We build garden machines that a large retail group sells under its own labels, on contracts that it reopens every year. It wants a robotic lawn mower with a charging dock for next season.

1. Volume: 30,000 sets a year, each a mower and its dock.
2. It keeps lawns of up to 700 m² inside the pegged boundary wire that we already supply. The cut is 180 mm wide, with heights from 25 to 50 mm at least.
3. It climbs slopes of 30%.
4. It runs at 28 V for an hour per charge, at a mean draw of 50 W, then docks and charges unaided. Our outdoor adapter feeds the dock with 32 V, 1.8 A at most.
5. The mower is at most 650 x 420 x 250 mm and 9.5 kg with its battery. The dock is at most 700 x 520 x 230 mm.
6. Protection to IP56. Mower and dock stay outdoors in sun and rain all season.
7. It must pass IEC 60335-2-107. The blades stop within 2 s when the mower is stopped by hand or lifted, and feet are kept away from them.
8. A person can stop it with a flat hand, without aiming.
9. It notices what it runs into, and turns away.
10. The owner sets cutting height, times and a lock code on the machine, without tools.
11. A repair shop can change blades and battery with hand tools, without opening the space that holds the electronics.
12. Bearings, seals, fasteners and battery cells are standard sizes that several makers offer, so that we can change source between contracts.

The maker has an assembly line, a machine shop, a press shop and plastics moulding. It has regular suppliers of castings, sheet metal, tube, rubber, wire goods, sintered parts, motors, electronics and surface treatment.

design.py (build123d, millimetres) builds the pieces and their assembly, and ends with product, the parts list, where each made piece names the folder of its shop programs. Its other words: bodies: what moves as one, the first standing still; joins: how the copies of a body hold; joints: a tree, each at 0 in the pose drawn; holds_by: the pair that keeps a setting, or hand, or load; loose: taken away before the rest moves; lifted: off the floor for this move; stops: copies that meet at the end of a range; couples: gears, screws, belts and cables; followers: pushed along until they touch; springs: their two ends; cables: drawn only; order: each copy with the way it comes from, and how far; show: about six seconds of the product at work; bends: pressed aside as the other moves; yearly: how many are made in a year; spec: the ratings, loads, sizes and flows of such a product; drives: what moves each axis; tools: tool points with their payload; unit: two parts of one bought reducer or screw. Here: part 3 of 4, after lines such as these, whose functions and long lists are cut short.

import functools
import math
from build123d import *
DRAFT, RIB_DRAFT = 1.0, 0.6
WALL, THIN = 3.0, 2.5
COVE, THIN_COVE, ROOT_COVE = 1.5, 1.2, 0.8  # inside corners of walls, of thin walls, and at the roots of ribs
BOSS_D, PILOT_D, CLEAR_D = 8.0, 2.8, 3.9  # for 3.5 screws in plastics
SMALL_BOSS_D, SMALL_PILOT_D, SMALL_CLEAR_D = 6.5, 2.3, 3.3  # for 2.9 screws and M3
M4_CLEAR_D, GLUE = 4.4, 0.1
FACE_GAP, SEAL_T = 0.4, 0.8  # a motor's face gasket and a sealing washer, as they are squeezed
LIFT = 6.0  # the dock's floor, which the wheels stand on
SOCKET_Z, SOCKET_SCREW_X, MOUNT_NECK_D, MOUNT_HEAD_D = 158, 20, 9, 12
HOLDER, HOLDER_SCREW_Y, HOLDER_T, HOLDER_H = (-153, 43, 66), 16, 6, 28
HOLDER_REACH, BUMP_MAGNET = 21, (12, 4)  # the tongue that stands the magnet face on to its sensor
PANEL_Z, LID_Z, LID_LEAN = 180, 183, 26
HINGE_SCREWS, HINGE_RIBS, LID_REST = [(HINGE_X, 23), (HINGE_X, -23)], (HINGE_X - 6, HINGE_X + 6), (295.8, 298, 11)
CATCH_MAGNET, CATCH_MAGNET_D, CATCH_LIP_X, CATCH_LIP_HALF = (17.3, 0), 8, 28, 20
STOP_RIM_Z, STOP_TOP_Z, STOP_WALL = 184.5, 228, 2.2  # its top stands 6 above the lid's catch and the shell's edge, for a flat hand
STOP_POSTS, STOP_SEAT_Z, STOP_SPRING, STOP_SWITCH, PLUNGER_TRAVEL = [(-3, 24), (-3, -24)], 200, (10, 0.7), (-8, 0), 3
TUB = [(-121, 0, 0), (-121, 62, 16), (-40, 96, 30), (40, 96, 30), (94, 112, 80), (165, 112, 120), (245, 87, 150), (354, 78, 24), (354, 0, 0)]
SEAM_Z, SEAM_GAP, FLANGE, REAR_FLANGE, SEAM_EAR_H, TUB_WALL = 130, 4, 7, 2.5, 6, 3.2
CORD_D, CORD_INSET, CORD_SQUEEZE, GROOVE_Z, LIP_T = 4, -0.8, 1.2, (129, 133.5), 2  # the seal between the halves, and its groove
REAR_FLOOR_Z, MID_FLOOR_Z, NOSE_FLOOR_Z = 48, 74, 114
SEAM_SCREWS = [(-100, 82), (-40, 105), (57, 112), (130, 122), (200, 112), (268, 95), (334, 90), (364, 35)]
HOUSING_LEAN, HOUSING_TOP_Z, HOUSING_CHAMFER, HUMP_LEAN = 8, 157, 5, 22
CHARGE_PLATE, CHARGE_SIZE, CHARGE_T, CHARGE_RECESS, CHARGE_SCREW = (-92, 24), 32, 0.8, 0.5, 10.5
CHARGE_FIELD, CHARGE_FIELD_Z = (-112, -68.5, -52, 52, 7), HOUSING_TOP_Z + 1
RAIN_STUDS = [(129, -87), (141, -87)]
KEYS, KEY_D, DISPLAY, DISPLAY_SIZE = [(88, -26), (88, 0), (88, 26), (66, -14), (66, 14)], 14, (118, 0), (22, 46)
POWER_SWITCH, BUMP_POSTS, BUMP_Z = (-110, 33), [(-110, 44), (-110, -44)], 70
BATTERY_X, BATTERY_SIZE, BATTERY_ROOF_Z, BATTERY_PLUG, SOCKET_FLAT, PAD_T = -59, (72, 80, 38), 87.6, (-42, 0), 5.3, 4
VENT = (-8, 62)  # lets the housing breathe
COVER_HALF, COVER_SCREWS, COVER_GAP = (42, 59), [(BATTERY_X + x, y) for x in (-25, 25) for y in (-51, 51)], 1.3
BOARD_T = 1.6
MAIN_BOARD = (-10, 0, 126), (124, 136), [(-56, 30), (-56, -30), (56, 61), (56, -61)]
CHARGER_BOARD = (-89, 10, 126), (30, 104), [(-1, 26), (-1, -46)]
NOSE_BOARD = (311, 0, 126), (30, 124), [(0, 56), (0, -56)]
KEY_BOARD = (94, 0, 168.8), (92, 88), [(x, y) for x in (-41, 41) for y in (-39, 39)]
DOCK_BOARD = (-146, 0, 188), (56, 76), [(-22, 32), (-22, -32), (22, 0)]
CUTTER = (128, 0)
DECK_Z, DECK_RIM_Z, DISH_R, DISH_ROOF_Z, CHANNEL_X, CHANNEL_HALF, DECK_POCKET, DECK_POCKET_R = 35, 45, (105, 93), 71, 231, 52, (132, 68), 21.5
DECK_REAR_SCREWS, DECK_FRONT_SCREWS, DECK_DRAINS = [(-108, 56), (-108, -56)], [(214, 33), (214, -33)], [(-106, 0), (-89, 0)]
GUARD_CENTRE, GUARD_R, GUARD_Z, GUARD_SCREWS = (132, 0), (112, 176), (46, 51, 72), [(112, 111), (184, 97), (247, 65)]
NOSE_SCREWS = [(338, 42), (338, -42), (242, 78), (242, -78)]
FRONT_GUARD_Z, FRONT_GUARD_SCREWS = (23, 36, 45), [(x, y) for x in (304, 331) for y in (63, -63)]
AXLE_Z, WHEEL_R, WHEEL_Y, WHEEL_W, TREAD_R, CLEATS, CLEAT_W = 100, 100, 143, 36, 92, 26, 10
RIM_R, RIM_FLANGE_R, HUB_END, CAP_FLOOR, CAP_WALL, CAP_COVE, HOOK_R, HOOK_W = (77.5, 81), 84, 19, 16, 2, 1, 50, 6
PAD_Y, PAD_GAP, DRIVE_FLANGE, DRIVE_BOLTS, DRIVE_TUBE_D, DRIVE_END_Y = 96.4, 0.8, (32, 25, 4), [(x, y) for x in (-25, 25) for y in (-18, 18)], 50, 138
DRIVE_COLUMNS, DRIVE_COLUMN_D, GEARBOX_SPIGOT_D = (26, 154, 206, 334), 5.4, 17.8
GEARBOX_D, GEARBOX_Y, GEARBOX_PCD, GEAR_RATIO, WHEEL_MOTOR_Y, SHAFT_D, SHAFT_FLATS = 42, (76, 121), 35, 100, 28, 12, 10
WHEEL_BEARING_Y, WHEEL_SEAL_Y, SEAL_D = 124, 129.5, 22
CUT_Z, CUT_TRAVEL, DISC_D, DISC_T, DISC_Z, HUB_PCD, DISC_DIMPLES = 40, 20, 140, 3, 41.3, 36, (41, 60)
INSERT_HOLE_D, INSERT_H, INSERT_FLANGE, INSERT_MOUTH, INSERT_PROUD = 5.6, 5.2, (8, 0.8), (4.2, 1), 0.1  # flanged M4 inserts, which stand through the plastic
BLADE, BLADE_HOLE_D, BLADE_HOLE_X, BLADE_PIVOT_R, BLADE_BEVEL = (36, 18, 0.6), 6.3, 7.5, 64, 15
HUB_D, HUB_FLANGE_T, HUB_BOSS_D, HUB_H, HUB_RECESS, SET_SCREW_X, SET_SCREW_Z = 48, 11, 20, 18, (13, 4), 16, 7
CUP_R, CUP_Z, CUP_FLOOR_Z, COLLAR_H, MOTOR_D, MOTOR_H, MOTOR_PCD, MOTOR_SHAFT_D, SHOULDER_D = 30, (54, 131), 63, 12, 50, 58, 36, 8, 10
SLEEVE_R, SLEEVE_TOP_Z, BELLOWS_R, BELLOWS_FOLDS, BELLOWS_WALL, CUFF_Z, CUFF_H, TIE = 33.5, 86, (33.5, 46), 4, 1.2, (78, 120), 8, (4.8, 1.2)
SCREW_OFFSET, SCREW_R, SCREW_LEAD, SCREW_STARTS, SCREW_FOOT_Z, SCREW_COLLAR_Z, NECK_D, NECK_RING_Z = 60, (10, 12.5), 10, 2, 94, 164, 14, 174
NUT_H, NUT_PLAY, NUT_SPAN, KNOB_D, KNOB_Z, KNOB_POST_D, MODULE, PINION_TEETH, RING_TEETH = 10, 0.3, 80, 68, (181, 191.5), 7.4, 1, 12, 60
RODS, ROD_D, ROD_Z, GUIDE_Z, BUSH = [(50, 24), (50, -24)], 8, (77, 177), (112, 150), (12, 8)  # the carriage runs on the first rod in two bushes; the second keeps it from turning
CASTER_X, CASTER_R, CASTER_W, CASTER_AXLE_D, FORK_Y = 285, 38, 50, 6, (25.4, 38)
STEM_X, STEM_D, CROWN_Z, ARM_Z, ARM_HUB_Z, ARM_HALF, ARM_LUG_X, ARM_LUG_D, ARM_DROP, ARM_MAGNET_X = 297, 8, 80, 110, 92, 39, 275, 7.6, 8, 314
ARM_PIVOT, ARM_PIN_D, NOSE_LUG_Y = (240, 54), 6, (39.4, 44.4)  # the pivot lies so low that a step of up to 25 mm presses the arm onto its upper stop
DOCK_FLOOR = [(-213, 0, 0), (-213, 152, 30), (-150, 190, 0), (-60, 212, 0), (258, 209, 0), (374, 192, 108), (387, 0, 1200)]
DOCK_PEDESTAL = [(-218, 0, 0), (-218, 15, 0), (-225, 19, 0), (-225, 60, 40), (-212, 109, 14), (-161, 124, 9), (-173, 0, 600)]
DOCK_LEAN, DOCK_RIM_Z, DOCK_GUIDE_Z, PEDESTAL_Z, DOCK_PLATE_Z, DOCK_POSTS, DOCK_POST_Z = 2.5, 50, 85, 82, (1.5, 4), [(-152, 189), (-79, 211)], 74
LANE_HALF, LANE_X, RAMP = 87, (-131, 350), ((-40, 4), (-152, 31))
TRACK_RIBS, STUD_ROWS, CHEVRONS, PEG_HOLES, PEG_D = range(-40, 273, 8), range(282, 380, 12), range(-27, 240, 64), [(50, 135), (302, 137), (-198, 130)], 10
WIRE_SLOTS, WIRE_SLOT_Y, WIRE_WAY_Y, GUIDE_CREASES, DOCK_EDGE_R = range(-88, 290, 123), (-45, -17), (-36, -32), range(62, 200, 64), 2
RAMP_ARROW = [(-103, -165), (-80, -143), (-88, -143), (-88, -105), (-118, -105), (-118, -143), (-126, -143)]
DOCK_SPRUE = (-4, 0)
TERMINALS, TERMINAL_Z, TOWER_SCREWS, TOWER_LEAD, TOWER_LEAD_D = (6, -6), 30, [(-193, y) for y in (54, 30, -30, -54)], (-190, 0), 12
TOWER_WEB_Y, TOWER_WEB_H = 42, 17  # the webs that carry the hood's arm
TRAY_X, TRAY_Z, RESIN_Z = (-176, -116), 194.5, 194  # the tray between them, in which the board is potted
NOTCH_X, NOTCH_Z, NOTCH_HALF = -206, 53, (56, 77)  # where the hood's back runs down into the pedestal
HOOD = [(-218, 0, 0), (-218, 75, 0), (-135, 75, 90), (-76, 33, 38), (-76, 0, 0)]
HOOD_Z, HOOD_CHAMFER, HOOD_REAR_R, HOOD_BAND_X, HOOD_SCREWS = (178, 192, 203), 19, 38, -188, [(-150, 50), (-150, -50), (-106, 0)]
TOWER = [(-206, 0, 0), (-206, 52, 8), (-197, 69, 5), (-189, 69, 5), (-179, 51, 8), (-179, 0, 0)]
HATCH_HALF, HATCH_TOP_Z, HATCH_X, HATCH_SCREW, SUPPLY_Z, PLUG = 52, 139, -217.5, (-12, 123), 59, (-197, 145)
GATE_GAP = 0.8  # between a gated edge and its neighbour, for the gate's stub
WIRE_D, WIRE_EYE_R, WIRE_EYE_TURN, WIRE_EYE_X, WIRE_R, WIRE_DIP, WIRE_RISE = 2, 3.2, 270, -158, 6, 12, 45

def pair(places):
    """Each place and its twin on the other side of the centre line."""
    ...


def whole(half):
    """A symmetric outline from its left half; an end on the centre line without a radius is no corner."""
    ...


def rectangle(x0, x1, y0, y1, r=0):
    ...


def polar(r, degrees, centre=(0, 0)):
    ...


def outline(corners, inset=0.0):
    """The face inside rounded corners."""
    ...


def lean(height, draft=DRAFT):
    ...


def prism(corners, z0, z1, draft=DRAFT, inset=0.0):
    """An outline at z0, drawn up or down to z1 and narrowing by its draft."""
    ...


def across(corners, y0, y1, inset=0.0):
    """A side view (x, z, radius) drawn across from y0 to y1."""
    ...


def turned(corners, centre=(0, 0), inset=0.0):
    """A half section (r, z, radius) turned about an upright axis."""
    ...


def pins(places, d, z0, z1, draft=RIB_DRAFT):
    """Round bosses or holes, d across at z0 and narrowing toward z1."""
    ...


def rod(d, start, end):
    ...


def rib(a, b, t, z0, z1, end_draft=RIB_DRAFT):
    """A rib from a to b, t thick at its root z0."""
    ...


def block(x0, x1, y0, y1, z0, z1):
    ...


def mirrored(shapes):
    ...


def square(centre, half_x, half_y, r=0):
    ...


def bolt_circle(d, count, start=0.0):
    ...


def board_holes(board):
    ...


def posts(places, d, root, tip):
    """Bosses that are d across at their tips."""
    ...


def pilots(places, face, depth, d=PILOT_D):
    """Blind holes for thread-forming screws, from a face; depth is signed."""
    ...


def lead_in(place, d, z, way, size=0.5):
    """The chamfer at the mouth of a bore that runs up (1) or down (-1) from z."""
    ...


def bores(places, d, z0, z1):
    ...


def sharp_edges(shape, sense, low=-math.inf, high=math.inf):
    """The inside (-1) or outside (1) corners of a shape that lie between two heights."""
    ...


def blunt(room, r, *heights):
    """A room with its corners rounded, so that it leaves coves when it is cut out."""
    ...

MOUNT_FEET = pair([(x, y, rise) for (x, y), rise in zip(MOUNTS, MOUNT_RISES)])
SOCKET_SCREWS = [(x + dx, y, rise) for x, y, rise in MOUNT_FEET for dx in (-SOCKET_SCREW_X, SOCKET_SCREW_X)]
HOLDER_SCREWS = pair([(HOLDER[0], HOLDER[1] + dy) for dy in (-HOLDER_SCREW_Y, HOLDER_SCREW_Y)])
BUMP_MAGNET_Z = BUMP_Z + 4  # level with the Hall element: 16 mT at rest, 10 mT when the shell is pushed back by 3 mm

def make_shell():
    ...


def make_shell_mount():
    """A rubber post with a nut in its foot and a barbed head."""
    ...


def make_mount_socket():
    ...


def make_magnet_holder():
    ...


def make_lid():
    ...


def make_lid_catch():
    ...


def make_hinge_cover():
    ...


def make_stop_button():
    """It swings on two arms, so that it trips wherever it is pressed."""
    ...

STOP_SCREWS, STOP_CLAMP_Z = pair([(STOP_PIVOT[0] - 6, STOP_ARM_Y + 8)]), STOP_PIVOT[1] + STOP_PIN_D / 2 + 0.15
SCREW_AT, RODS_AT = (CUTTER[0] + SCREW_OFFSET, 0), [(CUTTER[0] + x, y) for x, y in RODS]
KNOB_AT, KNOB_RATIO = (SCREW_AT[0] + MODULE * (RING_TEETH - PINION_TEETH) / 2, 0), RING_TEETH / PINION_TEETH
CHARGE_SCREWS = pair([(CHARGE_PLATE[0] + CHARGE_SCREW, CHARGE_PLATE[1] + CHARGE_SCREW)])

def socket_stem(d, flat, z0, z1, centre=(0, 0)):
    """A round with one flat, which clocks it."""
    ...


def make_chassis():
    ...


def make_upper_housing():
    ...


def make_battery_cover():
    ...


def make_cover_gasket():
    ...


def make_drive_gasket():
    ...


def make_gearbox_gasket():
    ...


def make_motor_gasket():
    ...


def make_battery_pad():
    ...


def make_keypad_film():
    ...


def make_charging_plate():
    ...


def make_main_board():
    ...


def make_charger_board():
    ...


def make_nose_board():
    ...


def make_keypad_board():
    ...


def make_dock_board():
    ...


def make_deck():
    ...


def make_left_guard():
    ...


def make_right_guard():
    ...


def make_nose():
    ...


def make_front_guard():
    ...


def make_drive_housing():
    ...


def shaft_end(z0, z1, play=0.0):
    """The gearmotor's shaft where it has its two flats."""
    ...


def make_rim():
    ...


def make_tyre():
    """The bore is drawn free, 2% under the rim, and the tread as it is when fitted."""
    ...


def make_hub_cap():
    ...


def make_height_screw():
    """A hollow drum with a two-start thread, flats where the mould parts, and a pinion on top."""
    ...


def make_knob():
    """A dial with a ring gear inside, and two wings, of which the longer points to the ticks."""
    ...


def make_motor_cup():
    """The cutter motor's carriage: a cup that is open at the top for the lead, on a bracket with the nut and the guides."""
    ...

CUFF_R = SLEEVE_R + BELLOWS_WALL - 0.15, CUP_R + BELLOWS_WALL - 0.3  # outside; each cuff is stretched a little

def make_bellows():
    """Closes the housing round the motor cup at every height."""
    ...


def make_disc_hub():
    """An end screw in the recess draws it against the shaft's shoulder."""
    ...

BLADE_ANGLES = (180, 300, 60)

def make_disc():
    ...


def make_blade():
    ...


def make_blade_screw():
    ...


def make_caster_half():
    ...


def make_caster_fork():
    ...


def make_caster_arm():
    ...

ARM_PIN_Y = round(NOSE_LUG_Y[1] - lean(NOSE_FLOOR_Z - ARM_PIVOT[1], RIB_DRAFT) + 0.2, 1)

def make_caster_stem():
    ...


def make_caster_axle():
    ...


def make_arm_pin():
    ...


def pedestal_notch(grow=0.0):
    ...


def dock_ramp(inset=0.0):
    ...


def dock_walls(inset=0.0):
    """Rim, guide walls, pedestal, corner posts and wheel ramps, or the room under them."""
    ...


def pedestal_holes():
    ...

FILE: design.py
def make_dock_base():
    (under, top), (rear, front) = DOCK_PLATE_Z, LANE_X
    field, holes = outline(whole(DOCK_FLOOR), 7), pair(PEG_HOLES)
    studs = [(x, y) for k, x in enumerate(STUD_ROWS) for y in range(LANE_HALF + 7 + k % 2 * 8, 200, 16) if field.is_inside((x, y, 0)) and math.dist((x, y), PEG_HOLES[1]) > 16]
    with BuildPart() as base:
        add([prism(whole(DOCK_FLOOR), 0, top, 10), *dock_walls()])
        fillet([edge for edge in sharp_edges(base.part, -1, top, DOCK_RIM_Z) if edge.length > 80 and abs(edge.center().X - RAMP[0][0]) > 1], COVE)  # the feet of the walls; each runs on round its bends
        add(prism(RAMP_ARROW, 0, DOCK_RIM_Z, 0) & dock_ramp().moved(Location((0, 0, 0.5))))
        add(across([(rear - 5, top - 1), (rear - 5, LIFT), (front, LIFT), (front + 25, top), (front + 25, top - 1)], -LANE_HALF - 1, LANE_HALF + 1))
        with BuildPart():  # ribs and studs of the wheel tracks
            add([*(block(x - 1, x + 1, LANE_HALF, 207, top - 1, LIFT) for x in TRACK_RIBS if x > RAMP[0][0]), *(block(x - 0.8, x + 0.8, LANE_HALF, 207, top - 1, top + 0.8) for x in STUD_ROWS)])
            add(prism(whole(DOCK_FLOOR), 0, LIFT, 0, 4), mode=Mode.INTERSECT)
            add(pins(studs, 4, top - 0.5, LIFT, 20))
            mirror(about=Plane.XZ)
        with BuildPart(mode=Mode.SUBTRACT):  # hollow underneath, with low ribs under the floor
            add([prism(whole(DOCK_FLOOR), 0, under, 10, WALL), block(rear + 4, front - 4, -LANE_HALF + 2, LANE_HALF - 2, 0, LIFT - WALL)])
            add([*(block(x - 1, x + 1, -215, 215, 0, LIFT) for x in range(-4, 380, 64)), *(block(-220, 390, y - 1, y + 1, 0, LIFT) for y in (-160, -40, 40, 160)), *bores(holes[:4], 28, 0, LIFT), *bores(holes[4:], 20, 0, LIFT), *pins([DOCK_SPRUE], 6.2, LIFT, 0)], mode=Mode.SUBTRACT)
        add(dock_walls(WALL), mode=Mode.SUBTRACT)
        chevron = [(0, 0), (24, 34), (52, 34), (30, 0), (52, -34), (24, -34)]
        add([*(prism([(x + u, v) for u, v in chevron], LIFT, LIFT - 0.6, 0) for x in CHEVRONS), *bores(holes[:4], 25, THIN, LIFT), *bores(holes[4:], 16, THIN, top), *bores(holes, PEG_D, 0, THIN),
             *(block(x - 5, x + 5, y - 0.8, y + 0.8, DOCK_POST_Z - 1, DOCK_POST_Z) for x, y in pair(DOCK_POSTS)),
             *(block(x - 0.6, x + 0.6, -240, 240, DOCK_GUIDE_Z - 0.4, DOCK_GUIDE_Z) for x in GUIDE_CREASES),
             block(378, 390, *WIRE_WAY_Y, 0, LIFT), block(-230, -219, *WIRE_WAY_Y, 0, WALL), *(prism(rectangle(x - 2, x + 2, *WIRE_SLOT_Y), LIFT - WALL, LIFT) for x in WIRE_SLOTS),  # for the boundary wire and its ties
             *(prism(rectangle(x - 3, x + 3, *WIRE_SLOT_Y), 0, LIFT - WALL) for x in WIRE_SLOTS),  # the rib stops short of each slot, so that the mould shuts flat in it
             *bores(TOWER_SCREWS, CLEAR_D, PEDESTAL_Z - WALL, PEDESTAL_Z), *bores([TOWER_LEAD], TOWER_LEAD_D, PEDESTAL_Z - WALL, PEDESTAL_Z), *pedestal_holes()], mode=Mode.SUBTRACT)
    return base.part


def hood_body(inset=0.0):
    """A flat top that bends down into the back, with one chamfer all along its edge."""
    (_, knee, top), (rear, half, _) = HOOD_Z, HOOD[1]
    slope = math.degrees(math.atan2(top - knee, HOOD_CHAMFER))
    crown = half - lean(knee - NOTCH_Z, RIB_DRAFT) - HOOD_CHAMFER - lean(inset, slope / 2)
    side = [(rear - lean(NOTCH_Z), 0), (40, 0), (40, top), (rear + lean(top - NOTCH_Z), top, HOOD_REAR_R)]
    bend = across(side, -crown, crown, inset).fuse(*mirrored([Plane.XZ * prism(side, crown, half + 2, slope, inset)]))
    plan = whole([(rear - 60, 0, 0), (rear - 60, half, 0), *HOOD[2:]])
    facets = prism(plan, top - inset - 16, top + 1, 90 - slope, half - crown - lean(16, 90 - slope)).fuse(block(-300, 0, -90, 90, 0, top - inset - 16))
    return (prism(plan, NOTCH_Z, top + 1, RIB_DRAFT, inset) & bend & facets).solid()


def hood_openings():
    """Under the hood's arm, round the pedestal, and for the hatch."""
    return [across([(HOOD_BAND_X - 1, PEDESTAL_Z - 1), (0, PEDESTAL_Z - 1), (0, HOOD_Z[0]), (HOOD_BAND_X + 1, HOOD_Z[0], 10)], -120, 120),
            block(-240, 0, -100, 100, NOTCH_Z - 1, PEDESTAL_Z).cut(pedestal_notch(-0.6)),
            prism(rectangle(-240, -209, -HATCH_HALF - 1.5, HATCH_HALF + 1.5), NOTCH_Z - 1, HATCH_TOP_Z)]


def make_dock_hood():
    with BuildPart() as hood:
        add(hood_body())
        with BuildPart(mode=Mode.SUBTRACT):
            add(blunt(hood_body(THIN), THIN_COVE, NOTCH_Z + 1))
            add(posts(HOOD_SCREWS, BOSS_D - 0.6, HOOD_Z[2], HOOD_Z[0] + THIN), mode=Mode.SUBTRACT)
        add([*hood_openings(), *pilots(HOOD_SCREWS, HOOD_Z[0] + THIN, 17)], mode=Mode.SUBTRACT)
        add(prism(whole([(-156, 0, 0), (-156, 42, 2), (-122, 41, 30), (-103, 20, 18), (-103, 0, 0)]), HOOD_Z[2], HOOD_Z[2] - 0.4, 0), mode=Mode.SUBTRACT)  # badge field
    return hood.part


WIRE_EYES = [(WIRE_EYE_X, y + WIRE_EYE_R) for y in (CHARGE_PLATE[1], -CHARGE_PLATE[1])]


def tower_hole():
    return rod(M4_CLEAR_D, (-230, *HATCH_SCREW), (-200, *HATCH_SCREW))


def nut_cage():
    """Two jaws on the tower's back wall, between which the hatch's nut is dropped."""
    (y, z), wall = HATCH_SCREW, tower_back(HATCH_SCREW[1]) + THIN
    jaws = [prism(square((wall + 1, y + side * 4.3), 5, 1.95), PEDESTAL_Z, z + 5, RIB_DRAFT) for side in (1, -1)]
    return [jaw.cut(prism(square((wall, y), 3.6, 3.75), z + 5, z - 2.6, RIB_DRAFT)).solid() for jaw in jaws]


def tower_webs():
    return mirrored([prism(square((-160, TOWER_WEB_Y), 60, 2.1), PEDESTAL_Z, HOOD_Z[0] + THIN + TOWER_WEB_H + 1, 0.5)])


def tray_walls():
    """The two cross walls that close the room between the webs."""
    return [rib((x, -TOWER_WEB_Y), (x, TOWER_WEB_Y), 2, HOOD_Z[0] + THIN, TRAY_Z) for x in (TRAY_X[0] - 1, TRAY_X[1] + 1)]


def tray_posts():
    top = HOOD_Z[0] + THIN
    return [*posts(board_holes(DOCK_BOARD), SMALL_BOSS_D, top, DOCK_BOARD[0][2]), *posts(WIRE_EYES, INSERT_HOLE_D + 5.4, top, CONTACT_NUT_Z - INSERT_PROUD)]

CONTACT_Z, CONTACT_NUT_Z = HOOD_Z[0] - INSERT_FLANGE[1], HOOD_Z[0] + INSERT_H  # the ends of the inserts, which wire and nut are clamped on


def make_dock_tower():
    arm, top, board_z = HOOD_Z[0], HOOD_Z[0] + THIN, DOCK_BOARD[0][2]
    crest = across([(-204, top), (-202, top + 6), (-190, top + TOWER_WEB_H), (-172, top + TOWER_WEB_H), (-160, TRAY_Z), (TRAY_X[1] + 2.5, TRAY_Z), (TRAY_X[1] + 3, top)], -60, 60)
    with BuildPart() as tower:
        add(prism(whole(HOOD), top, arm, inset=lean(top - NOTCH_Z, RIB_DRAFT) + THIN + 0.3) & prism(rectangle(TOWER[0][0] + 14, 0, -90, 90), top, arm))
        add(prism(whole(TOWER), top, PEDESTAL_Z))
        fillet(sharp_edges(tower.part, -1, arm, arm), ROOT_COVE)
        with BuildPart(mode=Mode.SUBTRACT):
            chambers = prism(whole([(x, y, r and max(r, 6)) for x, y, r in TOWER]), top, PEDESTAL_Z + WALL, inset=THIN).cut(*tower_webs())
            add([chamber.fillet(THIN_COVE, [edge for edge in sharp_edges(chamber, 1) if edge.center().Z < arm]) for chamber in chambers.solids()])
            add(nut_cage(), mode=Mode.SUBTRACT)
        add([*((web & crest).solid() for web in tower_webs()), *posts(TOWER_SCREWS, BOSS_D, PEDESTAL_Z + 1, PEDESTAL_Z + 14), *tray_posts(), *tray_walls()])
        fillet([edge for edge in sharp_edges(tower.part, -1, top) if edge.center().X > TOWER[-1][0] - 2 and edge.length > 5], ROOT_COVE)
        # Two cheeks keep each contact wire from turning
        add([rib((x + 6, y - WIRE_EYE_R + side), (x + 12, y - WIRE_EYE_R + side), 2, arm, CONTACT_Z - WIRE_D) for x, y in WIRE_EYES for side in (WIRE_D / 2 + 1.1, -WIRE_D / 2 - 1.1)])
        add([*pilots(TOWER_SCREWS, PEDESTAL_Z, 12), *pilots(board_holes(DOCK_BOARD), board_z, -8.5, SMALL_PILOT_D), *posts([TOWER_LEAD], TOWER_LEAD_D, PEDESTAL_Z + WALL, PEDESTAL_Z),
             *bores(HOOD_SCREWS, CLEAR_D, arm, top), *bores(WIRE_EYES, INSERT_HOLE_D, arm, CONTACT_NUT_Z), tower_hole()], mode=Mode.SUBTRACT)
    return tower.part


def tower_back(z):
    return TOWER[0][0] + lean(HOOD_Z[0] + THIN - z)


def make_dock_hatch():
    """Flat on its outer face: x across, y up from the pedestal's notch, z into the tower."""
    high, screw = HATCH_TOP_Z - NOTCH_Z - 0.3, (HATCH_SCREW[0], HATCH_SCREW[1] - NOTCH_Z)
    reach = tower_back(HATCH_SCREW[1] + 5) - HATCH_X
    with BuildPart() as hatch:
        add(prism([(-HATCH_HALF - 1.2, GATE_GAP), (HATCH_HALF + 1.2, GATE_GAP), (HATCH_HALF - 0.3, high), (-HATCH_HALF + 0.3, high)], 0, THIN))
        add([*posts([screw], BOSS_D + 1, THIN, reach), *(rib((x, 34), (x, 50), 2, THIN, reach + 0.3) for x in (-36, 36))])
        add([*pins([screw], M4_CLEAR_D + 0.3, reach, 0), prism(square((0, 0), 15, 11, 4), 0, THIN, 0)], mode=Mode.SUBTRACT)
        add(pins([(0, 11)], 30, 0, 1, 45), mode=Mode.SUBTRACT)  # finger scoop
    return hatch.part


WIRE_DROP = CONTACT_Z - WIRE_D - (CHARGE_FIELD_Z - CHARGE_RECESS + CHARGE_T + LIFT)
WIRE_RUNS = 16, (WIRE_DROP - 2 * WIRE_R * (1 - math.cos(math.radians(WIRE_DIP)))) / math.sin(math.radians(WIRE_DIP)), 10


def make_dock_contact():
    """A wire spring: an eye that its screw cannot leave, a slope down to the charging plate, and a lead-in."""
    with BuildPart() as contact:
        with BuildLine() as path:
            last = CenterArc((0, 0), WIRE_EYE_R, 270 - WIRE_EYE_TURN, WIRE_EYE_TURN)
            for run, angle in zip(WIRE_RUNS, (-WIRE_DIP, WIRE_DIP + WIRE_RISE, 0)):
                last = Line(last @ 1, last @ 1 + last % 1 * run)
                if angle:
                    pivot = Axis(last @ 1 + (last % 1).cross(Vector(0, 1, 0)) * math.copysign(WIRE_R, angle), (0, -1, 0))
                    last = ThreePointArc(*(Vector(Vertex(last @ 1).rotate(pivot, angle * part)) for part in (0, 0.5, 1)))
        with BuildSketch(Plane(path.wire() @ 0, z_dir=path.wire() % 0)):
            Circle(WIRE_D / 2)
        sweep(path=path.wire())
    return contact.part


def make_stop_spring():
    with BuildPart() as spring:
        add(turned(rectangle(STOP_SPRING[0] / 2 - STOP_SPRING[1], STOP_SPRING[0] / 2, 0, STOP_TOP_Z - STOP_WALL - STOP_SEAT_Z)))
    return spring.part


# ---- Standard parts

PAN_HEADS = {2.9: (5.5, 2.4), 3.5: (6.6, 2.9), 3: (5.6, 2.4), 4: (8, 3.1), 5: (9.5, 3.7)}
BUTTON_HEADS = {3: (5.7, 1.65, 2), 4: (7.6, 2.2, 2.5)}
NUTS = {3: (5.5, 2.4), 4: (7, 3.2), 6: (8, 1.6), 7: (10, 2), 12: (14, 2.5)}
WASHERS, WIDE_WASHER = {4: (4.3, 9, 0.8), 5: (5.3, 10, 1)}, (4.3, 12, 1)
BEARINGS = {"6801": (12, 14.9, 21, 5), "688": (8, 10.6, 16, 5)}
CLIPS = {7: (14, 0.9), 5: (11, 0.7)}


def hexagon(across_flats, z0, z1):
    return prism(bolt_circle(across_flats / math.cos(math.radians(30)), 6), z0, z1, 0)


def make_pan_screw(d, length, pointed=False):
    head, high = PAN_HEADS[d]
    tip = (0.1 * d, 0.8 * d) if pointed else (0.38 * d, 0.12 * d)
    with BuildPart() as screw:
        add(turned([(0, -length), (tip[0], -length), (d / 2, tip[1] - length), (d / 2, 0), (head / 2, 0), (head / 2, high, 0.5 * high), (0, high)]))
        add([block(-0.28 * head, 0.28 * head, -0.4, 0.4, high / 2, high), block(-0.4, 0.4, -0.28 * head, 0.28 * head, high / 2, high)], mode=Mode.SUBTRACT)
    return screw.part


def make_tapping_screw(d, length):
    return make_pan_screw(d, length, True)


def make_button_screw(d, length):
    head, high, key = BUTTON_HEADS[d]
    with BuildPart() as screw:
        add(turned([(0, -length), (0.38 * d, -length), (d / 2, 0.12 * d - length), (d / 2, 0), (head / 2, 0), (head / 2, 0.4 * high, 0.4), (0.25 * head, high, 1), (0, high)]))
        add(hexagon(key, 0.4 * high, high), mode=Mode.SUBTRACT)
    return screw.part


def make_set_screw(d, length):
    with BuildPart() as screw:
        add(turned([(0, -length), (0.38 * d, -length), (d / 2, 0.12 * d - length), (d / 2, 0), (0, 0)]))
        add(hexagon(d / 2, -2.3, 0), mode=Mode.SUBTRACT)
    return screw.part


def make_nut(d, collar=0.0):
    flats, high = NUTS[d]
    with BuildPart() as nut:
        add(hexagon(flats, 0, high))
        if collar:
            add(pins([(0, 0)], flats - 0.4, high, high + collar, 15))
        add(bores([(0, 0)], d, 0, high + collar), mode=Mode.SUBTRACT)
    return nut.part


def make_ring(inside, outside, high):
    """A washer, an insert, a seal or one ring of a bearing."""
    with BuildPart() as ring:
        with BuildSketch():
            Circle(outside / 2)
            Circle(inside / 2, mode=Mode.SUBTRACT)
        extrude(amount=high)
    return ring.part


def make_inner_ring(size):
    bore, shoulder, _, width = BEARINGS[size]
    return make_ring(bore, shoulder, width)


def make_outer_ring(size):
    _, shoulder, outside, width = BEARINGS[size]
    with BuildPart() as ring:
        add(turned([(shoulder / 2 + 0.05, 0.3), (outside / 2 - 1.3, 0.3), (outside / 2 - 1.3, 0), (outside / 2, 0), (outside / 2, width), (outside / 2 - 1.3, width), (outside / 2 - 1.3, width - 0.3), (shoulder / 2 + 0.05, width - 0.3)]))
    return ring.part


def make_insert(d, length):
    with BuildPart() as insert:
        add(turned(rectangle(d / 2, d / 2 + 0.5, -length, 0)))
    return insert.part


def make_flanged_insert():
    """Its knurl, 6.3 across, melts into the standard hole, and is drawn as it lies there."""
    (flange, t), r = INSERT_FLANGE, INSERT_HOLE_D / 2 + 0.04
    with BuildPart() as insert:
        add(turned([(2, -INSERT_H), (r, -INSERT_H), (r, 0), (flange / 2, 0), (flange / 2, t), (2, t)]))
        add(bores([(0, 0)], INSERT_MOUTH[0], -INSERT_H, INSERT_MOUTH[1] - INSERT_H), mode=Mode.SUBTRACT)  # a plain mouth, which takes the run-out of the screw's thread
    return insert.part


def make_cable_tie(r):
    """As it lies round a cuff of this radius."""
    width, t = TIE
    with BuildPart() as tie:
        add([turned(rectangle(r - 0.1, r - 0.1 + t, -width / 2, width / 2)), block(-r - 5, -r - 0.3, -2.8, 2.8, -width / 2 - 1, width / 2 + 1)])
    return tie.part


def make_seam_cord():
    path = outline(whole(TUB), CORD_INSET).outer_wire()
    with BuildPart() as cord:
        with BuildSketch(Plane(path @ 0, z_dir=path % 0)):
            Circle(CORD_D / 2)
        sweep(path=path)
    return cord.part


def make_clip(groove):
    with BuildPart() as clip:
        add(make_ring(groove, *CLIPS[groove]))
        add(block(0, 10, -0.42 * groove, 0.42 * groove, 0, 1), mode=Mode.SUBTRACT)
    return clip.part


def make_pin(d, length, chamfer_size=0.2):
    """A dowel or a disc magnet."""
    with BuildPart() as pin:
        Cylinder(d / 2, length, align=(Align.CENTER, Align.CENTER, Align.MIN))
        chamfer(pin.edges().filter_by(GeomType.CIRCLE), chamfer_size)
    return pin.part


def make_o_ring(bore, cord):
    with BuildPart() as ring:
        Torus((bore + cord) / 2, cord / 2)
    return ring.part


# ---- Bought units. The gearmotor lies along z, measured from the mower's centre line

SHAFT_END = WHEEL_Y + HUB_END
GEARBOX_SCREWS, MOTOR_SCREWS, HUB_SCREWS = bolt_circle(GEARBOX_PCD, 4, 45), bolt_circle(MOTOR_PCD, 4, 45), bolt_circle(HUB_PCD, 3, 60)
MOTOR_Z, HUB_Z, SHAFT_FLAT_X = CUP_FLOOR_Z + WALL + FACE_GAP, DISC_Z + DISC_T, 3.3
SHAFT_TIP_Z = HUB_Z + HUB_RECESS[1] + 0.5 - MOTOR_Z  # from the motor's face; short of the washer, so that the end screw clamps the hub


def make_wheel_stator():
    start, end, r = WHEEL_MOTOR_Y, GEARBOX_Y[0], GEARBOX_D / 2
    with BuildPart() as stator:
        add(turned([(0, start), (r, start, 2), (r, end), (2.55, end), (2.55, end - 5), (11, end - 5), (11, start + 7), (2.55, start + 7), (2.55, start + 2), (0, start + 2)]))
    return stator.part


def make_wheel_rotor():
    start, end = WHEEL_MOTOR_Y, GEARBOX_Y[0]
    with BuildPart() as rotor:
        add([*bores([(0, 0)], 5, start + 2.05, end + 9), *bores([(0, 0)], 21, start + 8, end - 5.05)])
    return rotor.part


def make_gearbox():
    (start, face), r, bore = GEARBOX_Y, GEARBOX_D / 2, SHAFT_D / 2 + 0.03
    with BuildPart() as case:
        add(turned([(4, start), (r, start), (r, face - 0.5), (r - 0.5, face), (GEARBOX_SPIGOT_D / 2, face), (GEARBOX_SPIGOT_D / 2, face + 2), (bore, face + 2), (bore, face - 10), (15, face - 10), (15, start + 9), (4, start + 9)]))
        add(bores(GEARBOX_SCREWS, 3, face - 7, face), mode=Mode.SUBTRACT)
    return case.part


def make_gearbox_output():
    (start, face), flats = GEARBOX_Y, WHEEL_Y - WALL - 1
    with BuildPart() as output:
        add([*bores([(0, 0)], 29, start + 9.05, face - 10.05), *bores([(0, 0)], SHAFT_D, face - 11, flats), shaft_end(flats, SHAFT_END)])
        add(bores([(0, 0)], 5, SHAFT_END - 13, SHAFT_END), mode=Mode.SUBTRACT)
    return output.part


def make_cutter_stator():
    r, bore = MOTOR_D / 2, SHOULDER_D / 2 + 0.03
    with BuildPart() as stator:
        add(turned([(0, MOTOR_H), (r, MOTOR_H, 2), (r, 0), (9, 0), (9, -2), (bore, -2), (bore, 8), (13, 8), (13, MOTOR_H - 8), (bore, MOTOR_H - 8), (bore, MOTOR_H - 2), (0, MOTOR_H - 2)]))
        add(bores(MOTOR_SCREWS, 4, 0, 7), mode=Mode.SUBTRACT)
    return stator.part


def make_cutter_rotor():
    tip, shoulder = SHAFT_TIP_Z, HUB_Z + HUB_H - MOTOR_Z
    with BuildPart() as rotor:
        add([*bores([(0, 0)], MOTOR_SHAFT_D - 0.02, tip, shoulder), *bores([(0, 0)], SHOULDER_D, shoulder, MOTOR_H - 2.05), *bores([(0, 0)], 25, 8.05, MOTOR_H - 9)])
        chamfer(rotor.edges().sort_by(Axis.Z)[0], 0.4)
        add([block(SHAFT_FLAT_X, 5, -5, 5, tip, tip + 10), *bores([(0, 0)], 4, tip, tip + 11)], mode=Mode.SUBTRACT)
    return rotor.part


def make_battery():
    length, width, high = BATTERY_SIZE
    with BuildPart() as pack:
        add(prism(square((0, 0), length / 2, width / 2, 5), 0, high, 0))
        fillet(pack.faces().sort_by(Axis.Z)[-1].edges(), 2)
        add(socket_stem(8, 3.2, high, high + 9, (BATTERY_PLUG[0] - BATTERY_X, BATTERY_PLUG[1])))
    return pack.part


def make_battery_socket():
    with BuildPart() as socket:
        add([*bores([(0, 0)], 16, -1.2, 0), socket_stem(12, SOCKET_FLAT, 0, 10)])
        add([socket_stem(8.1, 3.25, -1.2, 7.5), lead_in((0, 0), 8.1, -1.2, 1, 0.8)], mode=Mode.SUBTRACT)
    return socket.part


def make_vent():
    with BuildPart() as plug:
        add(turned([(0, 2), (5, 2), (5, 0), (3.25, 0), (3.25, -2.5), (2.75, -3), (0, -3)]))
    return plug.part


def make_toggle_switch():
    with BuildPart() as switch:
        add([block(-6.5, 6.5, -4, 4, -13, -3), *(block(x - 0.4, x + 0.4, -0.4, 0.4, -18.1, -13) for x in (-4.6, 0, 4.6)), *bores([(0, 0)], 6, -3, 5)])
        add(turned([(0, 5), (1.35, 5), (1.65, 14.8, 1.4), (0, 14.8)]))
    return switch.part


def make_push_switch():
    with BuildPart() as switch:
        add([*bores([(0, 0)], 9.5, -14, -WALL), *bores([(0, 0)], 7, -WALL, 3), *(block(x - 0.8, x + 0.8, -0.3, 0.3, -19, -14) for x in (-2.2, 2.2))])
        add(bores([(0, 0)], 4.1, -10, 3), mode=Mode.SUBTRACT)
    return switch.part


def make_plunger():
    return make_pin(4, 14)


def make_bump_sensor():
    with BuildPart() as sensor:
        add([prism(rectangle(-6, 5, -4.5, 4.5, 1), 0, BOARD_T, 0), block(-6, -3.5, -3, 3, BOARD_T, 6)])
        add(bores([(0, 0)], 3.2, 0, BOARD_T), mode=Mode.SUBTRACT)
    return sensor.part


KEY_H, KEY_Z = 9.5, KEY_BOARD[0][2] + BOARD_T


def make_key():
    with BuildPart() as key:
        add([block(-3, 3, -3, 3, 0, 3.6), *pins([(0, 0)], 3.5, 3.6, KEY_H, 2)])
    return key.part


def make_display():
    with BuildPart() as display:
        add(prism(square((0, 0), DISPLAY_SIZE[0] / 2 - 0.5, DISPLAY_SIZE[1] / 2 - 0.5, 1), 0, PANEL_Z - KEY_Z, 0))
    return display.part


def make_loop_terminal():
    with BuildPart() as terminal:
        add([prism(square((0, 0), 5, 3.5, 1), 0, 5, 5), *bores([(0, 0)], 4, -10, 0)])
        add(block(-5, 5, -0.9, 0.9, 2, 5), mode=Mode.SUBTRACT)
    return terminal.part


def make_cord_grip():
    with BuildPart() as grip:
        add(turned([(2.5, -6), (3.4, -6), (4.3, -WALL - 0.2), (3.65, -WALL - 0.2), (3.65, 0), (4.5, 0), (4.5, 2), (3.2, 8), (2.5, 8)]))
    return grip.part


CONTACT_SCREW_Z = CONTACT_Z - WIRE_D - WASHERS[4][2]


def make_potting():
    """It fills the dock's tray over the board and all its copper; the parts on the board are left out of it."""
    floor, (x, y, z), (length, width) = HOOD_Z[0] + THIN, *DOCK_BOARD[:2]
    with BuildPart() as resin:
        add(block(TRAY_X[0] - 1, TRAY_X[1] + 1, -TOWER_WEB_Y, TOWER_WEB_Y, floor, RESIN_Z))
        add([make_dock_tower(), *tray_posts(), prism(square((x, y), length / 2, width / 2), z, z + BOARD_T, 0), *bores(board_holes(DOCK_BOARD), PAN_HEADS[2.9][0], z, z + BOARD_T + PAN_HEADS[2.9][1]),
             *(hexagon(NUTS[4][0], CONTACT_NUT_Z - INSERT_PROUD, CONTACT_NUT_Z + NUTS[4][1]).moved(Location((*eye, 0))) for eye in WIRE_EYES)], mode=Mode.SUBTRACT)
    return resin.part


SUPPLY_PLUG_H = 42


def make_supply_plug():
    with BuildPart() as plug:
        add(turned([(0, 0), (8, 0), (8, 14, 1), (6, 14), (6, 28), (4, 30), (3.5, SUPPLY_PLUG_H), (0, SUPPLY_PLUG_H)]))
    return plug.part


# ---- Places

MOWER = Location((0, 0, LIFT))
AXLES = [MOWER * Rot(0, 0, turn) * Location((0, 0, AXLE_Z), (-90, 0, 0)) for turn in (0, 180)]
HATCH = Plane((HATCH_X, 0, NOTCH_Z), x_dir=(0, 1, 0), z_dir=(1, 0, 0)).location
TERMINAL_SEATS = [Location((DOCK_PEDESTAL[0][0] + lean(TERMINAL_Z, DOCK_LEAN), y, TERMINAL_Z), (0, DOCK_LEAN - 90, 0)) for y in TERMINALS]
BLADE_PIVOTS = [polar(BLADE_PIVOT_R, a, CUTTER) for a in BLADE_ANGLES]
CASTER_AXLE, ARM_AXIS = (MOWER * Location((x, 0, z), (-90, 0, 0)) for x, z in ((CASTER_X, CASTER_R), ARM_PIVOT))
SWITCH_SEAT = MOWER * Location((*POWER_SWITCH, REAR_FLOOR_Z + TUB_WALL - 3), (180, 0, 90))
PLATE_Z, FLANGE_Y = CHARGE_FIELD_Z - CHARGE_RECESS, PAD_Y + PAD_GAP
FLIP = Rot(180, 0, 0)


def upright(places, z, lift=LIFT):
    return [Location((x, y, z + lift + sum(rise))) for x, y, *rise in places]


def inverted(places, z, lift=LIFT):
    return [place * FLIP for place in upright(places, z, lift)]


def on_axles(y, places=((0, 0),)):
    return [axle * Location((u, v, y)) for axle in AXLES for u, v in places]


def round_cutter(places):
    return [(CUTTER[0] + x, CUTTER[1] + y) for x, y in places]


def inner_wall(z):
    return TUB[2][1] - TUB_WALL - lean(SEAM_Z - z + 3.5)


if __name__ == "__main__":
    make_pan_screw, make_button_screw, make_nut = (functools.cache(f) for f in (make_pan_screw, make_button_screw, make_nut))
    rim, tyre, hub_cap, drive_housing, drive_gasket = make_rim(), make_tyre(), make_hub_cap(), make_drive_housing(), make_drive_gasket()
    mount, socket, holder, blade, blade_screw = make_shell_mount(), make_mount_socket(), make_magnet_holder(), make_blade(), make_blade_screw()
    caster_half, contact, charging_plate, gearbox_gasket = make_caster_half(), make_dock_contact(), make_charging_plate(), make_gearbox_gasket()
    assembly = Compound(children=[
        Location() * make_dock_base(),  # Dock base-1
        Location() * make_dock_tower(),  # Dock tower-1
        Location() * make_dock_hood(),  # Dock hood-1
        HATCH * make_dock_hatch(),  # Dock hatch-1
        Location(DOCK_BOARD[0]) * make_dock_board(),  # Dock board-1
        *[place * contact for place in upright(WIRE_EYES, CONTACT_Z - WIRE_D / 2, 0)],  # Dock contact
        *[place * make_flanged_insert() for place in inverted(WIRE_EYES, HOOD_Z[0], 0)],  # Contact insert
        *[place * make_ring(*WASHERS[4]) for place in inverted(WIRE_EYES, CONTACT_Z - WIRE_D, 0)],  # Contact washer
        *[place * make_pan_screw(4, 12) for place in inverted(WIRE_EYES, CONTACT_SCREW_Z, 0)],  # Contact screw
        *[place * make_nut(4) for place in upright(WIRE_EYES, CONTACT_NUT_Z, 0)],  # Contact nut
        *[place * make_tapping_screw(2.9, 9.5) for place in upright(board_holes(DOCK_BOARD), DOCK_BOARD[0][2] + BOARD_T, 0)],  # Dock board screw
        Location() * make_potting(),  # Potting-1
        *[place * make_tapping_screw(3.5, 13) for place in inverted(HOOD_SCREWS, HOOD_Z[0], 0)],  # Hood screw
        *[place * make_tapping_screw(3.5, 13) for place in inverted(TOWER_SCREWS, PEDESTAL_Z - WALL, 0)],  # Tower screw
        Location((HATCH_X, *HATCH_SCREW), (0, -90, 0)) * make_pan_screw(4, 20),  # Hatch screw-1
        Location((tower_back(HATCH_SCREW[1] - 3.5) + THIN, *HATCH_SCREW), (0, 90, 0)) * make_nut(4),  # Hatch nut-1
        Location((NOTCH_X - lean(PEDESTAL_Z + 1 - SUPPLY_Z), 0, SUPPLY_Z), (0, -90, 0)) * make_cord_grip(),  # Cord grip-1
        Location((*PLUG, DOCK_PLATE_Z[1])) * make_supply_plug(),  # Supply plug-1
        *[place * make_loop_terminal() for place in TERMINAL_SEATS],  # Loop terminal
        *[place * Pos(0, 0, -WALL) * FLIP * make_nut(4) for place in TERMINAL_SEATS],  # Terminal nut

        MOWER * make_chassis(),  # Chassis-1
        MOWER * make_upper_housing(),  # Upper housing-1
        MOWER * Pos(0, 0, GROOVE_Z[0] + (CORD_D - CORD_SQUEEZE) / 2) * make_seam_cord(),  # Seam gasket-1
        *[place * make_tapping_screw(3.5, 16) for place in inverted(pair(SEAM_SCREWS), SEAM_Z - SEAM_EAR_H)],  # Seam screw
        MOWER * Pos(BATTERY_X, 0, REAR_FLOOR_Z - COVER_GAP) * make_battery(),  # Battery-1
        MOWER * Pos(0, 0, (BATTERY_ROOF_Z + REAR_FLOOR_Z - COVER_GAP + BATTERY_SIZE[2] - PAD_T) / 2) * make_battery_pad(),  # Battery pad-1
        MOWER * Pos(*BATTERY_PLUG, BATTERY_ROOF_Z) * make_battery_socket(),  # Battery socket-1
        MOWER * Pos(*BATTERY_PLUG, BATTERY_ROOF_Z + WALL) * make_nut(12),  # Socket nut-1
        MOWER * Pos(*VENT, REAR_FLOOR_Z + TUB_WALL) * make_vent(),  # Vent-1
        MOWER * Pos(0, 0, REAR_FLOOR_Z - COVER_GAP - 0.35) * make_cover_gasket(),  # Cover gasket-1
        MOWER * make_battery_cover(),  # Battery cover-1
        *[place * make_tapping_screw(3.5, 13) for place in inverted(COVER_SCREWS, REAR_FLOOR_Z - COVER_GAP - WALL)],  # Cover screw
        SWITCH_SEAT * make_toggle_switch(),  # Main switch-1
        SWITCH_SEAT * make_nut(6),  # Main switch nut-1
        MOWER * Pos(MAIN_BOARD[0]) * make_main_board(),  # Main board-1
        MOWER * Pos(CHARGER_BOARD[0]) * make_charger_board(),  # Charger board-1
        MOWER * Pos(NOSE_BOARD[0]) * make_nose_board(),  # Nose board-1
        *[place * make_tapping_screw(2.9, 9.5) for place in upright(board_holes(MAIN_BOARD) + board_holes(NOSE_BOARD) + board_holes(CHARGER_BOARD), MAIN_BOARD[0][2] + BOARD_T)],  # Board screw
        *[place * make_bump_sensor() for place in upright(BUMP_POSTS, BUMP_Z)],  # Bump sensor
        *[place * make_tapping_screw(2.9, 9.5) for place in upright(BUMP_POSTS, BUMP_Z + BOARD_T)],  # Sensor screw

        MOWER * Pos(KEY_BOARD[0]) * make_keypad_board(),  # Keypad board-1
        *[place * make_key() for place in upright(KEYS, KEY_Z)],  # Key
        MOWER * Pos(*DISPLAY, KEY_Z) * make_display(),  # Display-1
        *[place * make_tapping_screw(2.9, 9.5) for place in inverted(board_holes(KEY_BOARD), KEY_BOARD[0][2])],  # Keypad screw
        MOWER * Pos(0, 0, PANEL_Z) * make_keypad_film(),  # Keypad film-1
        *[place * charging_plate for place in (MOWER * Pos(*CHARGE_PLATE, PLATE_Z), MOWER * Location((CHARGE_PLATE[0], -CHARGE_PLATE[1], PLATE_Z), (0, 0, -90)))],  # Charging plate
        *[place * make_button_screw(3, 8) for place in upright(CHARGE_SCREWS, PLATE_Z + CHARGE_T)],  # Plate screw
        *[place * make_nut(3) for place in inverted(CHARGE_SCREWS, HOUSING_TOP_Z - WALL - SEAL_T)],  # Plate nut
        *[place * make_button_screw(3, 8) for place in upright(RAIN_STUDS, PANEL_Z)],  # Rain stud
        *[place * make_nut(3) for place in inverted(RAIN_STUDS, PANEL_Z - WALL - SEAL_T)],  # Rain nut
        *[place * make_ring(2.9, 7, 1) for place in inverted(CHARGE_SCREWS, HOUSING_TOP_Z - WALL + 0.1) + inverted(RAIN_STUDS + HINGE_SCREWS, PANEL_Z - WALL + 0.1)],  # Sealing washer
        MOWER * Pos(*STOP_SWITCH, PANEL_Z) * make_push_switch(),  # Stop switch-1
        MOWER * Pos(*STOP_SWITCH, PANEL_Z - 6) * make_plunger(),  # Stop plunger-1
        MOWER * Pos(*STOP_SWITCH, PANEL_Z) * make_nut(7),  # Switch nut-1
        MOWER * make_stop_button(),  # Stop button-1
        *[place * make_stop_spring() for place in upright(STOP_POSTS, STOP_SEAT_Z)],  # Stop spring
        *[place * make_ring(*WIDE_WASHER) for place in upright(STOP_SCREWS, STOP_CLAMP_Z)],  # Stop washer
        *[place * make_tapping_screw(3.5, 9.5) for place in upright(STOP_SCREWS, STOP_CLAMP_Z + WIDE_WASHER[2])],  # Stop screw
        MOWER * make_lid(),  # Lid-1
        MOWER * make_lid_catch(),  # Lid catch-1
        MOWER * make_hinge_cover(),  # Hinge cover-1
        *[place * make_tapping_screw(2.9, 13) for place in inverted(HINGE_SCREWS, PANEL_Z - WALL - SEAL_T)],  # Hinge screw
        *[place * make_pin(CATCH_MAGNET_D, 3) for place in upright([CATCH_MAGNET], PANEL_Z) + upright([CATCH_MAGNET], PANEL_Z - WALL - 2)],  # Catch magnet

        *[place * drive_housing for place in on_axles(FLANGE_Y)],  # Drive housing
        *[place * drive_gasket for place in on_axles(PAD_Y - 0.1)],  # Drive gasket
        *[place * make_pan_screw(4, 16) for place in on_axles(FLANGE_Y + DRIVE_FLANGE[2] + SEAL_T, DRIVE_BOLTS)],  # Drive bolt
        *[place * make_ring(4, 8, 1) for place in on_axles(FLANGE_Y + DRIVE_FLANGE[2] - 0.1, DRIVE_BOLTS)],  # Bolt seal
        *[axle * Location((u, v, inner_wall(AXLE_Z - v))) * FLIP * make_nut(4, 1.8) for axle in AXLES for u, v in DRIVE_BOLTS],  # Drive nut
        *[place * make_wheel_stator() for place in AXLES],  # Wheel stator
        *[place * make_wheel_rotor() for place in AXLES],  # Wheel rotor
        *[place * make_gearbox() for place in AXLES],  # Gearbox
        *[place * make_gearbox_output() for place in AXLES],  # Gearbox output
        *[place * gearbox_gasket for place in on_axles(GEARBOX_Y[1] - 0.05)],  # Gearbox gasket
        *[place * make_pan_screw(3, 8) for place in on_axles(WHEEL_BEARING_Y, GEARBOX_SCREWS)],  # Gearbox screw
        *[place * make_inner_ring("6801") for place in on_axles(WHEEL_BEARING_Y)],  # Axle inner ring
        *[place * make_outer_ring("6801") for place in on_axles(WHEEL_BEARING_Y)],  # Axle outer ring
        *[place * make_ring(SHAFT_D, SEAL_D, 5) for place in on_axles(WHEEL_SEAL_Y)],  # Shaft seal
        *[place * rim for place in on_axles(WHEEL_Y)],  # Rim
        *[place * tyre for place in on_axles(WHEEL_Y)],  # Tyre
        *[place * hub_cap for place in on_axles(WHEEL_Y)],  # Hub cap
        *[place * make_ring(*WASHERS[5]) for place in on_axles(SHAFT_END + WALL)],  # Wheel washer
        *[place * make_pan_screw(5, 12) for place in on_axles(SHAFT_END + WALL + WASHERS[5][2])],  # Wheel screw

        MOWER * Pos(*CUTTER) * make_motor_cup(),  # Motor cup-1
        MOWER * Pos(*CUTTER, MOTOR_Z - FACE_GAP - 0.05) * make_motor_gasket(),  # Motor gasket-1
        MOWER * Pos(*CUTTER, MOTOR_Z) * make_cutter_stator(),  # Cutter stator-1
        MOWER * Pos(*CUTTER, MOTOR_Z) * make_cutter_rotor(),  # Cutter rotor-1
        *[place * make_button_screw(4, 8) for place in inverted(round_cutter(MOTOR_SCREWS), CUP_FLOOR_Z)],  # Motor screw
        MOWER * Pos(*SCREW_AT) * make_height_screw(),  # Height screw-1
        MOWER * Pos(*SCREW_AT, NECK_RING_Z) * make_o_ring(11, 2),  # Friction ring-1
        MOWER * Pos(*KNOB_AT) * make_knob(),  # Height knob-1
        MOWER * Pos(*KNOB_AT, KNOB_Z[1] + 0.2) * make_ring(*WIDE_WASHER),  # Knob washer-1

        MOWER * Pos(*KNOB_AT, KNOB_Z[1] + 0.2 + WIDE_WASHER[2]) * make_tapping_screw(3.5, 9.5),  # Knob screw-1
        *[place * make_pin(ROD_D, ROD_Z[1] - ROD_Z[0], 0.8) for place in upright(RODS_AT, ROD_Z[0])],  # Guide rod
        *[place * make_ring(ROD_D + 0.04, *BUSH) for z in (GUIDE_Z[0], GUIDE_Z[1] - BUSH[1]) for place in upright(RODS_AT[:1], z)],  # Guide bush
        MOWER * Pos(*CUTTER) * make_bellows(),  # Bellows-1
        MOWER * Pos(*CUTTER, CUFF_Z[0] + CUFF_H / 2) * make_cable_tie(CUFF_R[0]),  # Lower tie-1
        MOWER * Pos(*CUTTER, CUFF_Z[1] + CUFF_H / 2) * make_cable_tie(CUFF_R[1]),  # Upper tie-1
        MOWER * Pos(*CUTTER, HUB_Z) * make_disc_hub(),  # Disc hub-1
        MOWER * Location((CUTTER[0] + SHAFT_FLAT_X + 12, 0, HUB_Z + SET_SCREW_Z), (0, 90, 0)) * make_set_screw(4, 12),  # Set screw-1
        MOWER * Pos(*CUTTER, HUB_Z + HUB_RECESS[1]) * FLIP * make_ring(*WIDE_WASHER),  # Hub washer-1
        MOWER * Pos(*CUTTER, HUB_Z + HUB_RECESS[1] - WIDE_WASHER[2]) * FLIP * make_button_screw(4, 10),  # Hub screw-1
        MOWER * Pos(*CUTTER, DISC_Z) * make_disc(),  # Blade disc-1
        *[place * make_button_screw(4, 10) for place in inverted(round_cutter(HUB_SCREWS), DISC_Z)],  # Disc screw
        *[place * make_flanged_insert() for place in upright(BLADE_PIVOTS, DISC_Z + INSERT_H - INSERT_PROUD)],  # Disc insert
        *[place * Pos(BLADE_HOLE_X, 0) * blade for place in (MOWER * Location((*p, CUT_Z), (0, 0, a)) for p, a in zip(BLADE_PIVOTS, BLADE_ANGLES))],  # Blade
        *[place * blade_screw for place in upright(BLADE_PIVOTS, DISC_Z - INSERT_PROUD)],  # Blade screw

        MOWER * make_deck(),  # Deck-1
        MOWER * make_left_guard(),  # Left guard-1
        MOWER * make_right_guard(),  # Right guard-1
        *[place * make_tapping_screw(3.5, 16) for place in inverted(pair(GUARD_SCREWS), DECK_Z)],  # Guard screw
        *[place * make_tapping_screw(3.5, 13) for place in inverted(DECK_REAR_SCREWS, REAR_FLOOR_Z - WALL)],  # Rear deck screw
        *[place * make_tapping_screw(3.5, 13) for place in inverted(DECK_FRONT_SCREWS, DISH_ROOF_Z)],  # Front deck screw
        MOWER * make_nose(),  # Nose-1
        *[place * make_tapping_screw(3.5, 13) for place in inverted(NOSE_SCREWS, NOSE_FLOOR_Z - THIN)],  # Nose screw
        MOWER * make_front_guard(),  # Front guard-1
        *[place * make_tapping_screw(3.5, 13) for place in inverted(FRONT_GUARD_SCREWS, FRONT_GUARD_Z[2] - THIN)],  # Front guard screw

        MOWER * make_caster_arm(),  # Caster arm-1
        ARM_AXIS * Pos(0, 0, -ARM_PIN_Y) * make_arm_pin(),  # Arm pin-1
        ARM_AXIS * Pos(0, 0, ARM_PIN_Y) * make_clip(5),  # Arm clip-1
        MOWER * Pos(ARM_MAGNET_X, 0, NOSE_FLOOR_Z - 3.5) * make_pin(6, 3),  # Lift magnet-1
        *[place * make_inner_ring("688") for z in (ARM_HUB_Z, ARM_Z - 5) for place in upright([(STEM_X, 0)], z)],  # Stem inner ring
        *[place * make_outer_ring("688") for z in (ARM_HUB_Z, ARM_Z - 5) for place in upright([(STEM_X, 0)], z)],  # Stem outer ring
        MOWER * Pos(STEM_X, 0) * make_caster_fork(),  # Caster fork-1
        MOWER * Pos(STEM_X, 0, CROWN_Z) * make_caster_stem(),  # Caster stem-1
        MOWER * Pos(STEM_X, 0, ARM_Z) * make_clip(7),  # Stem clip-1
        *[place * caster_half for place in (CASTER_AXLE, CASTER_AXLE * FLIP)],  # Caster half
        CASTER_AXLE * Pos(0, 0, -FORK_Y[1] - 0.1) * make_caster_axle(),  # Caster axle-1
        CASTER_AXLE * Pos(0, 0, FORK_Y[1] + 0.2) * make_clip(5),  # Axle clip-1

        MOWER * make_shell(),  # Shell-1
        *[place * mount for place in upright(MOUNT_FEET, SEAM_Z)],  # Shell mount
        *[place * make_insert(4, 6) for place in inverted(MOUNT_FEET, SEAM_Z)],  # Mount insert
        *[place * make_pan_screw(4, 8) for place in inverted(MOUNT_FEET, SEAM_Z - WALL)],  # Mount screw
        *[place * socket for place in upright(MOUNT_FEET, SOCKET_Z)],  # Mount socket
        *[place * make_tapping_screw(3.5, 13) for place in inverted(SOCKET_SCREWS, SOCKET_Z)],  # Socket screw
        *[place * holder for place in upright(pair([HOLDER[:2]]), HOLDER[2])],  # Magnet holder
        *[place * Rot(0, 90, 0) * make_pin(*BUMP_MAGNET) for place in upright(pair([(HOLDER[0] + HOLDER_REACH - BUMP_MAGNET[1] / 2, HOLDER[1])]), BUMP_MAGNET_Z)],  # Bump magnet
        *[place * make_tapping_screw(3.5, 13) for place in inverted(HOLDER_SCREWS, HOLDER[2] + HOLDER_H - THIN)],  # Holder screw
    ])


# ---- Product

GREY, BLACK, GLOSS, ORANGE, RED = "#45464a plastic", "#232325 plastic", "#0e0e10 glossy plastic", "#f25a0c plastic", "#e8202a plastic"
GEARMOTOR = "brushless motor 42 mm, 24 V 30 W, with Hall sensors and planetary gearbox 100:1"
CUTTER_MOTOR = "brushless motor 50 x 58, 24 V 50 W, 2900 rpm, sealed bearings, Hall sensors, stepped shaft with a flat and a tapped end"
STEM_BEARING = "ball bearing 688-2RS, 8 x 16 x 5"
STOP_BREAKER = "sealed push switch 7 mm with panel seal, normally closed, 30 V 1 A"
UP, DOWN, AHEAD, BACK, LEFT, RIGHT = [0, 0, 1], [0, 0, -1], [1, 0, 0], [-1, 0, 0], [0, 1, 0], [0, -1, 0]
SIDES = [("left", 1, LEFT), ("right", 2, RIGHT)]

MADE = {
    "Shell": ("ASA", GREY), "Shell mount": ("rubber EPDM", "black rubber"), "Mount socket": ("PA6", BLACK), "Magnet holder": ("ASA", BLACK),
    "Lid": ("PC", GLOSS), "Lid catch": ("ASA", ORANGE), "Hinge cover": ("PC", GLOSS), "Stop button": ("ASA", RED), "Stop spring": ("stainless steel 304", "stainless steel"),
    "Chassis": ("PP-GF30", BLACK), "Upper housing": ("ASA", ORANGE), "Battery cover": ("PP-GF30", BLACK),
    "Gearbox gasket": ("rubber NBR", "black rubber"), "Motor gasket": ("rubber NBR", "black rubber"),
    "Cover gasket": ("foam", "black foam"), "Drive gasket": ("rubber EPDM", "black rubber"), "Bellows": ("rubber EPDM", "black rubber"), "Battery pad": ("foam", "black foam"),
    "Keypad film": ("PET", BLACK), "Charging plate": ("brass C260", "nickel"), "Main board": ("FR4", "green"), "Charger board": ("FR4", "green"), "Nose board": ("FR4", "green"), "Keypad board": ("FR4", "green"),
    "Deck": ("PP-GF30", BLACK), "Left guard": ("PP-GF30", BLACK), "Right guard": ("PP-GF30", BLACK), "Nose": ("PP-GF30", BLACK), "Front guard": ("PP-GF30", BLACK),
    "Drive housing": ("PA6-GF30", BLACK), "Rim": ("PA6-GF30", ORANGE), "Tyre": ("rubber", "black rubber"), "Hub cap": ("ASA", GLOSS),
    "Motor cup": ("PA6-GF30", BLACK), "Height screw": ("acetal (POM)", "white plastic"), "Height knob": ("PA6", BLACK), "Disc hub": ("aluminium 6061-T6", "aluminium"),
    "Blade disc": ("PA6-GF30", BLACK), "Blade": ("stainless steel 420", "stainless steel"), "Blade screw": ("stainless steel 304", "stainless steel"),
    "Caster arm": ("PA6-GF30", BLACK), "Caster fork": ("PA6-GF30", BLACK), "Caster half": ("PP", BLACK),
    "Caster stem": ("stainless steel 304", "stainless steel"), "Caster axle": ("stainless steel 304", "stainless steel"), "Arm pin": ("stainless steel 304", "stainless steel"),
    "Dock base": ("PP-GF30", BLACK), "Dock tower": ("ASA", BLACK), "Dock hood": ("ASA", GLOSS), "Dock hatch": ("ASA", BLACK), "Dock board": ("FR4", "green"),
    "Dock contact": ("stainless steel 304", "stainless steel")}
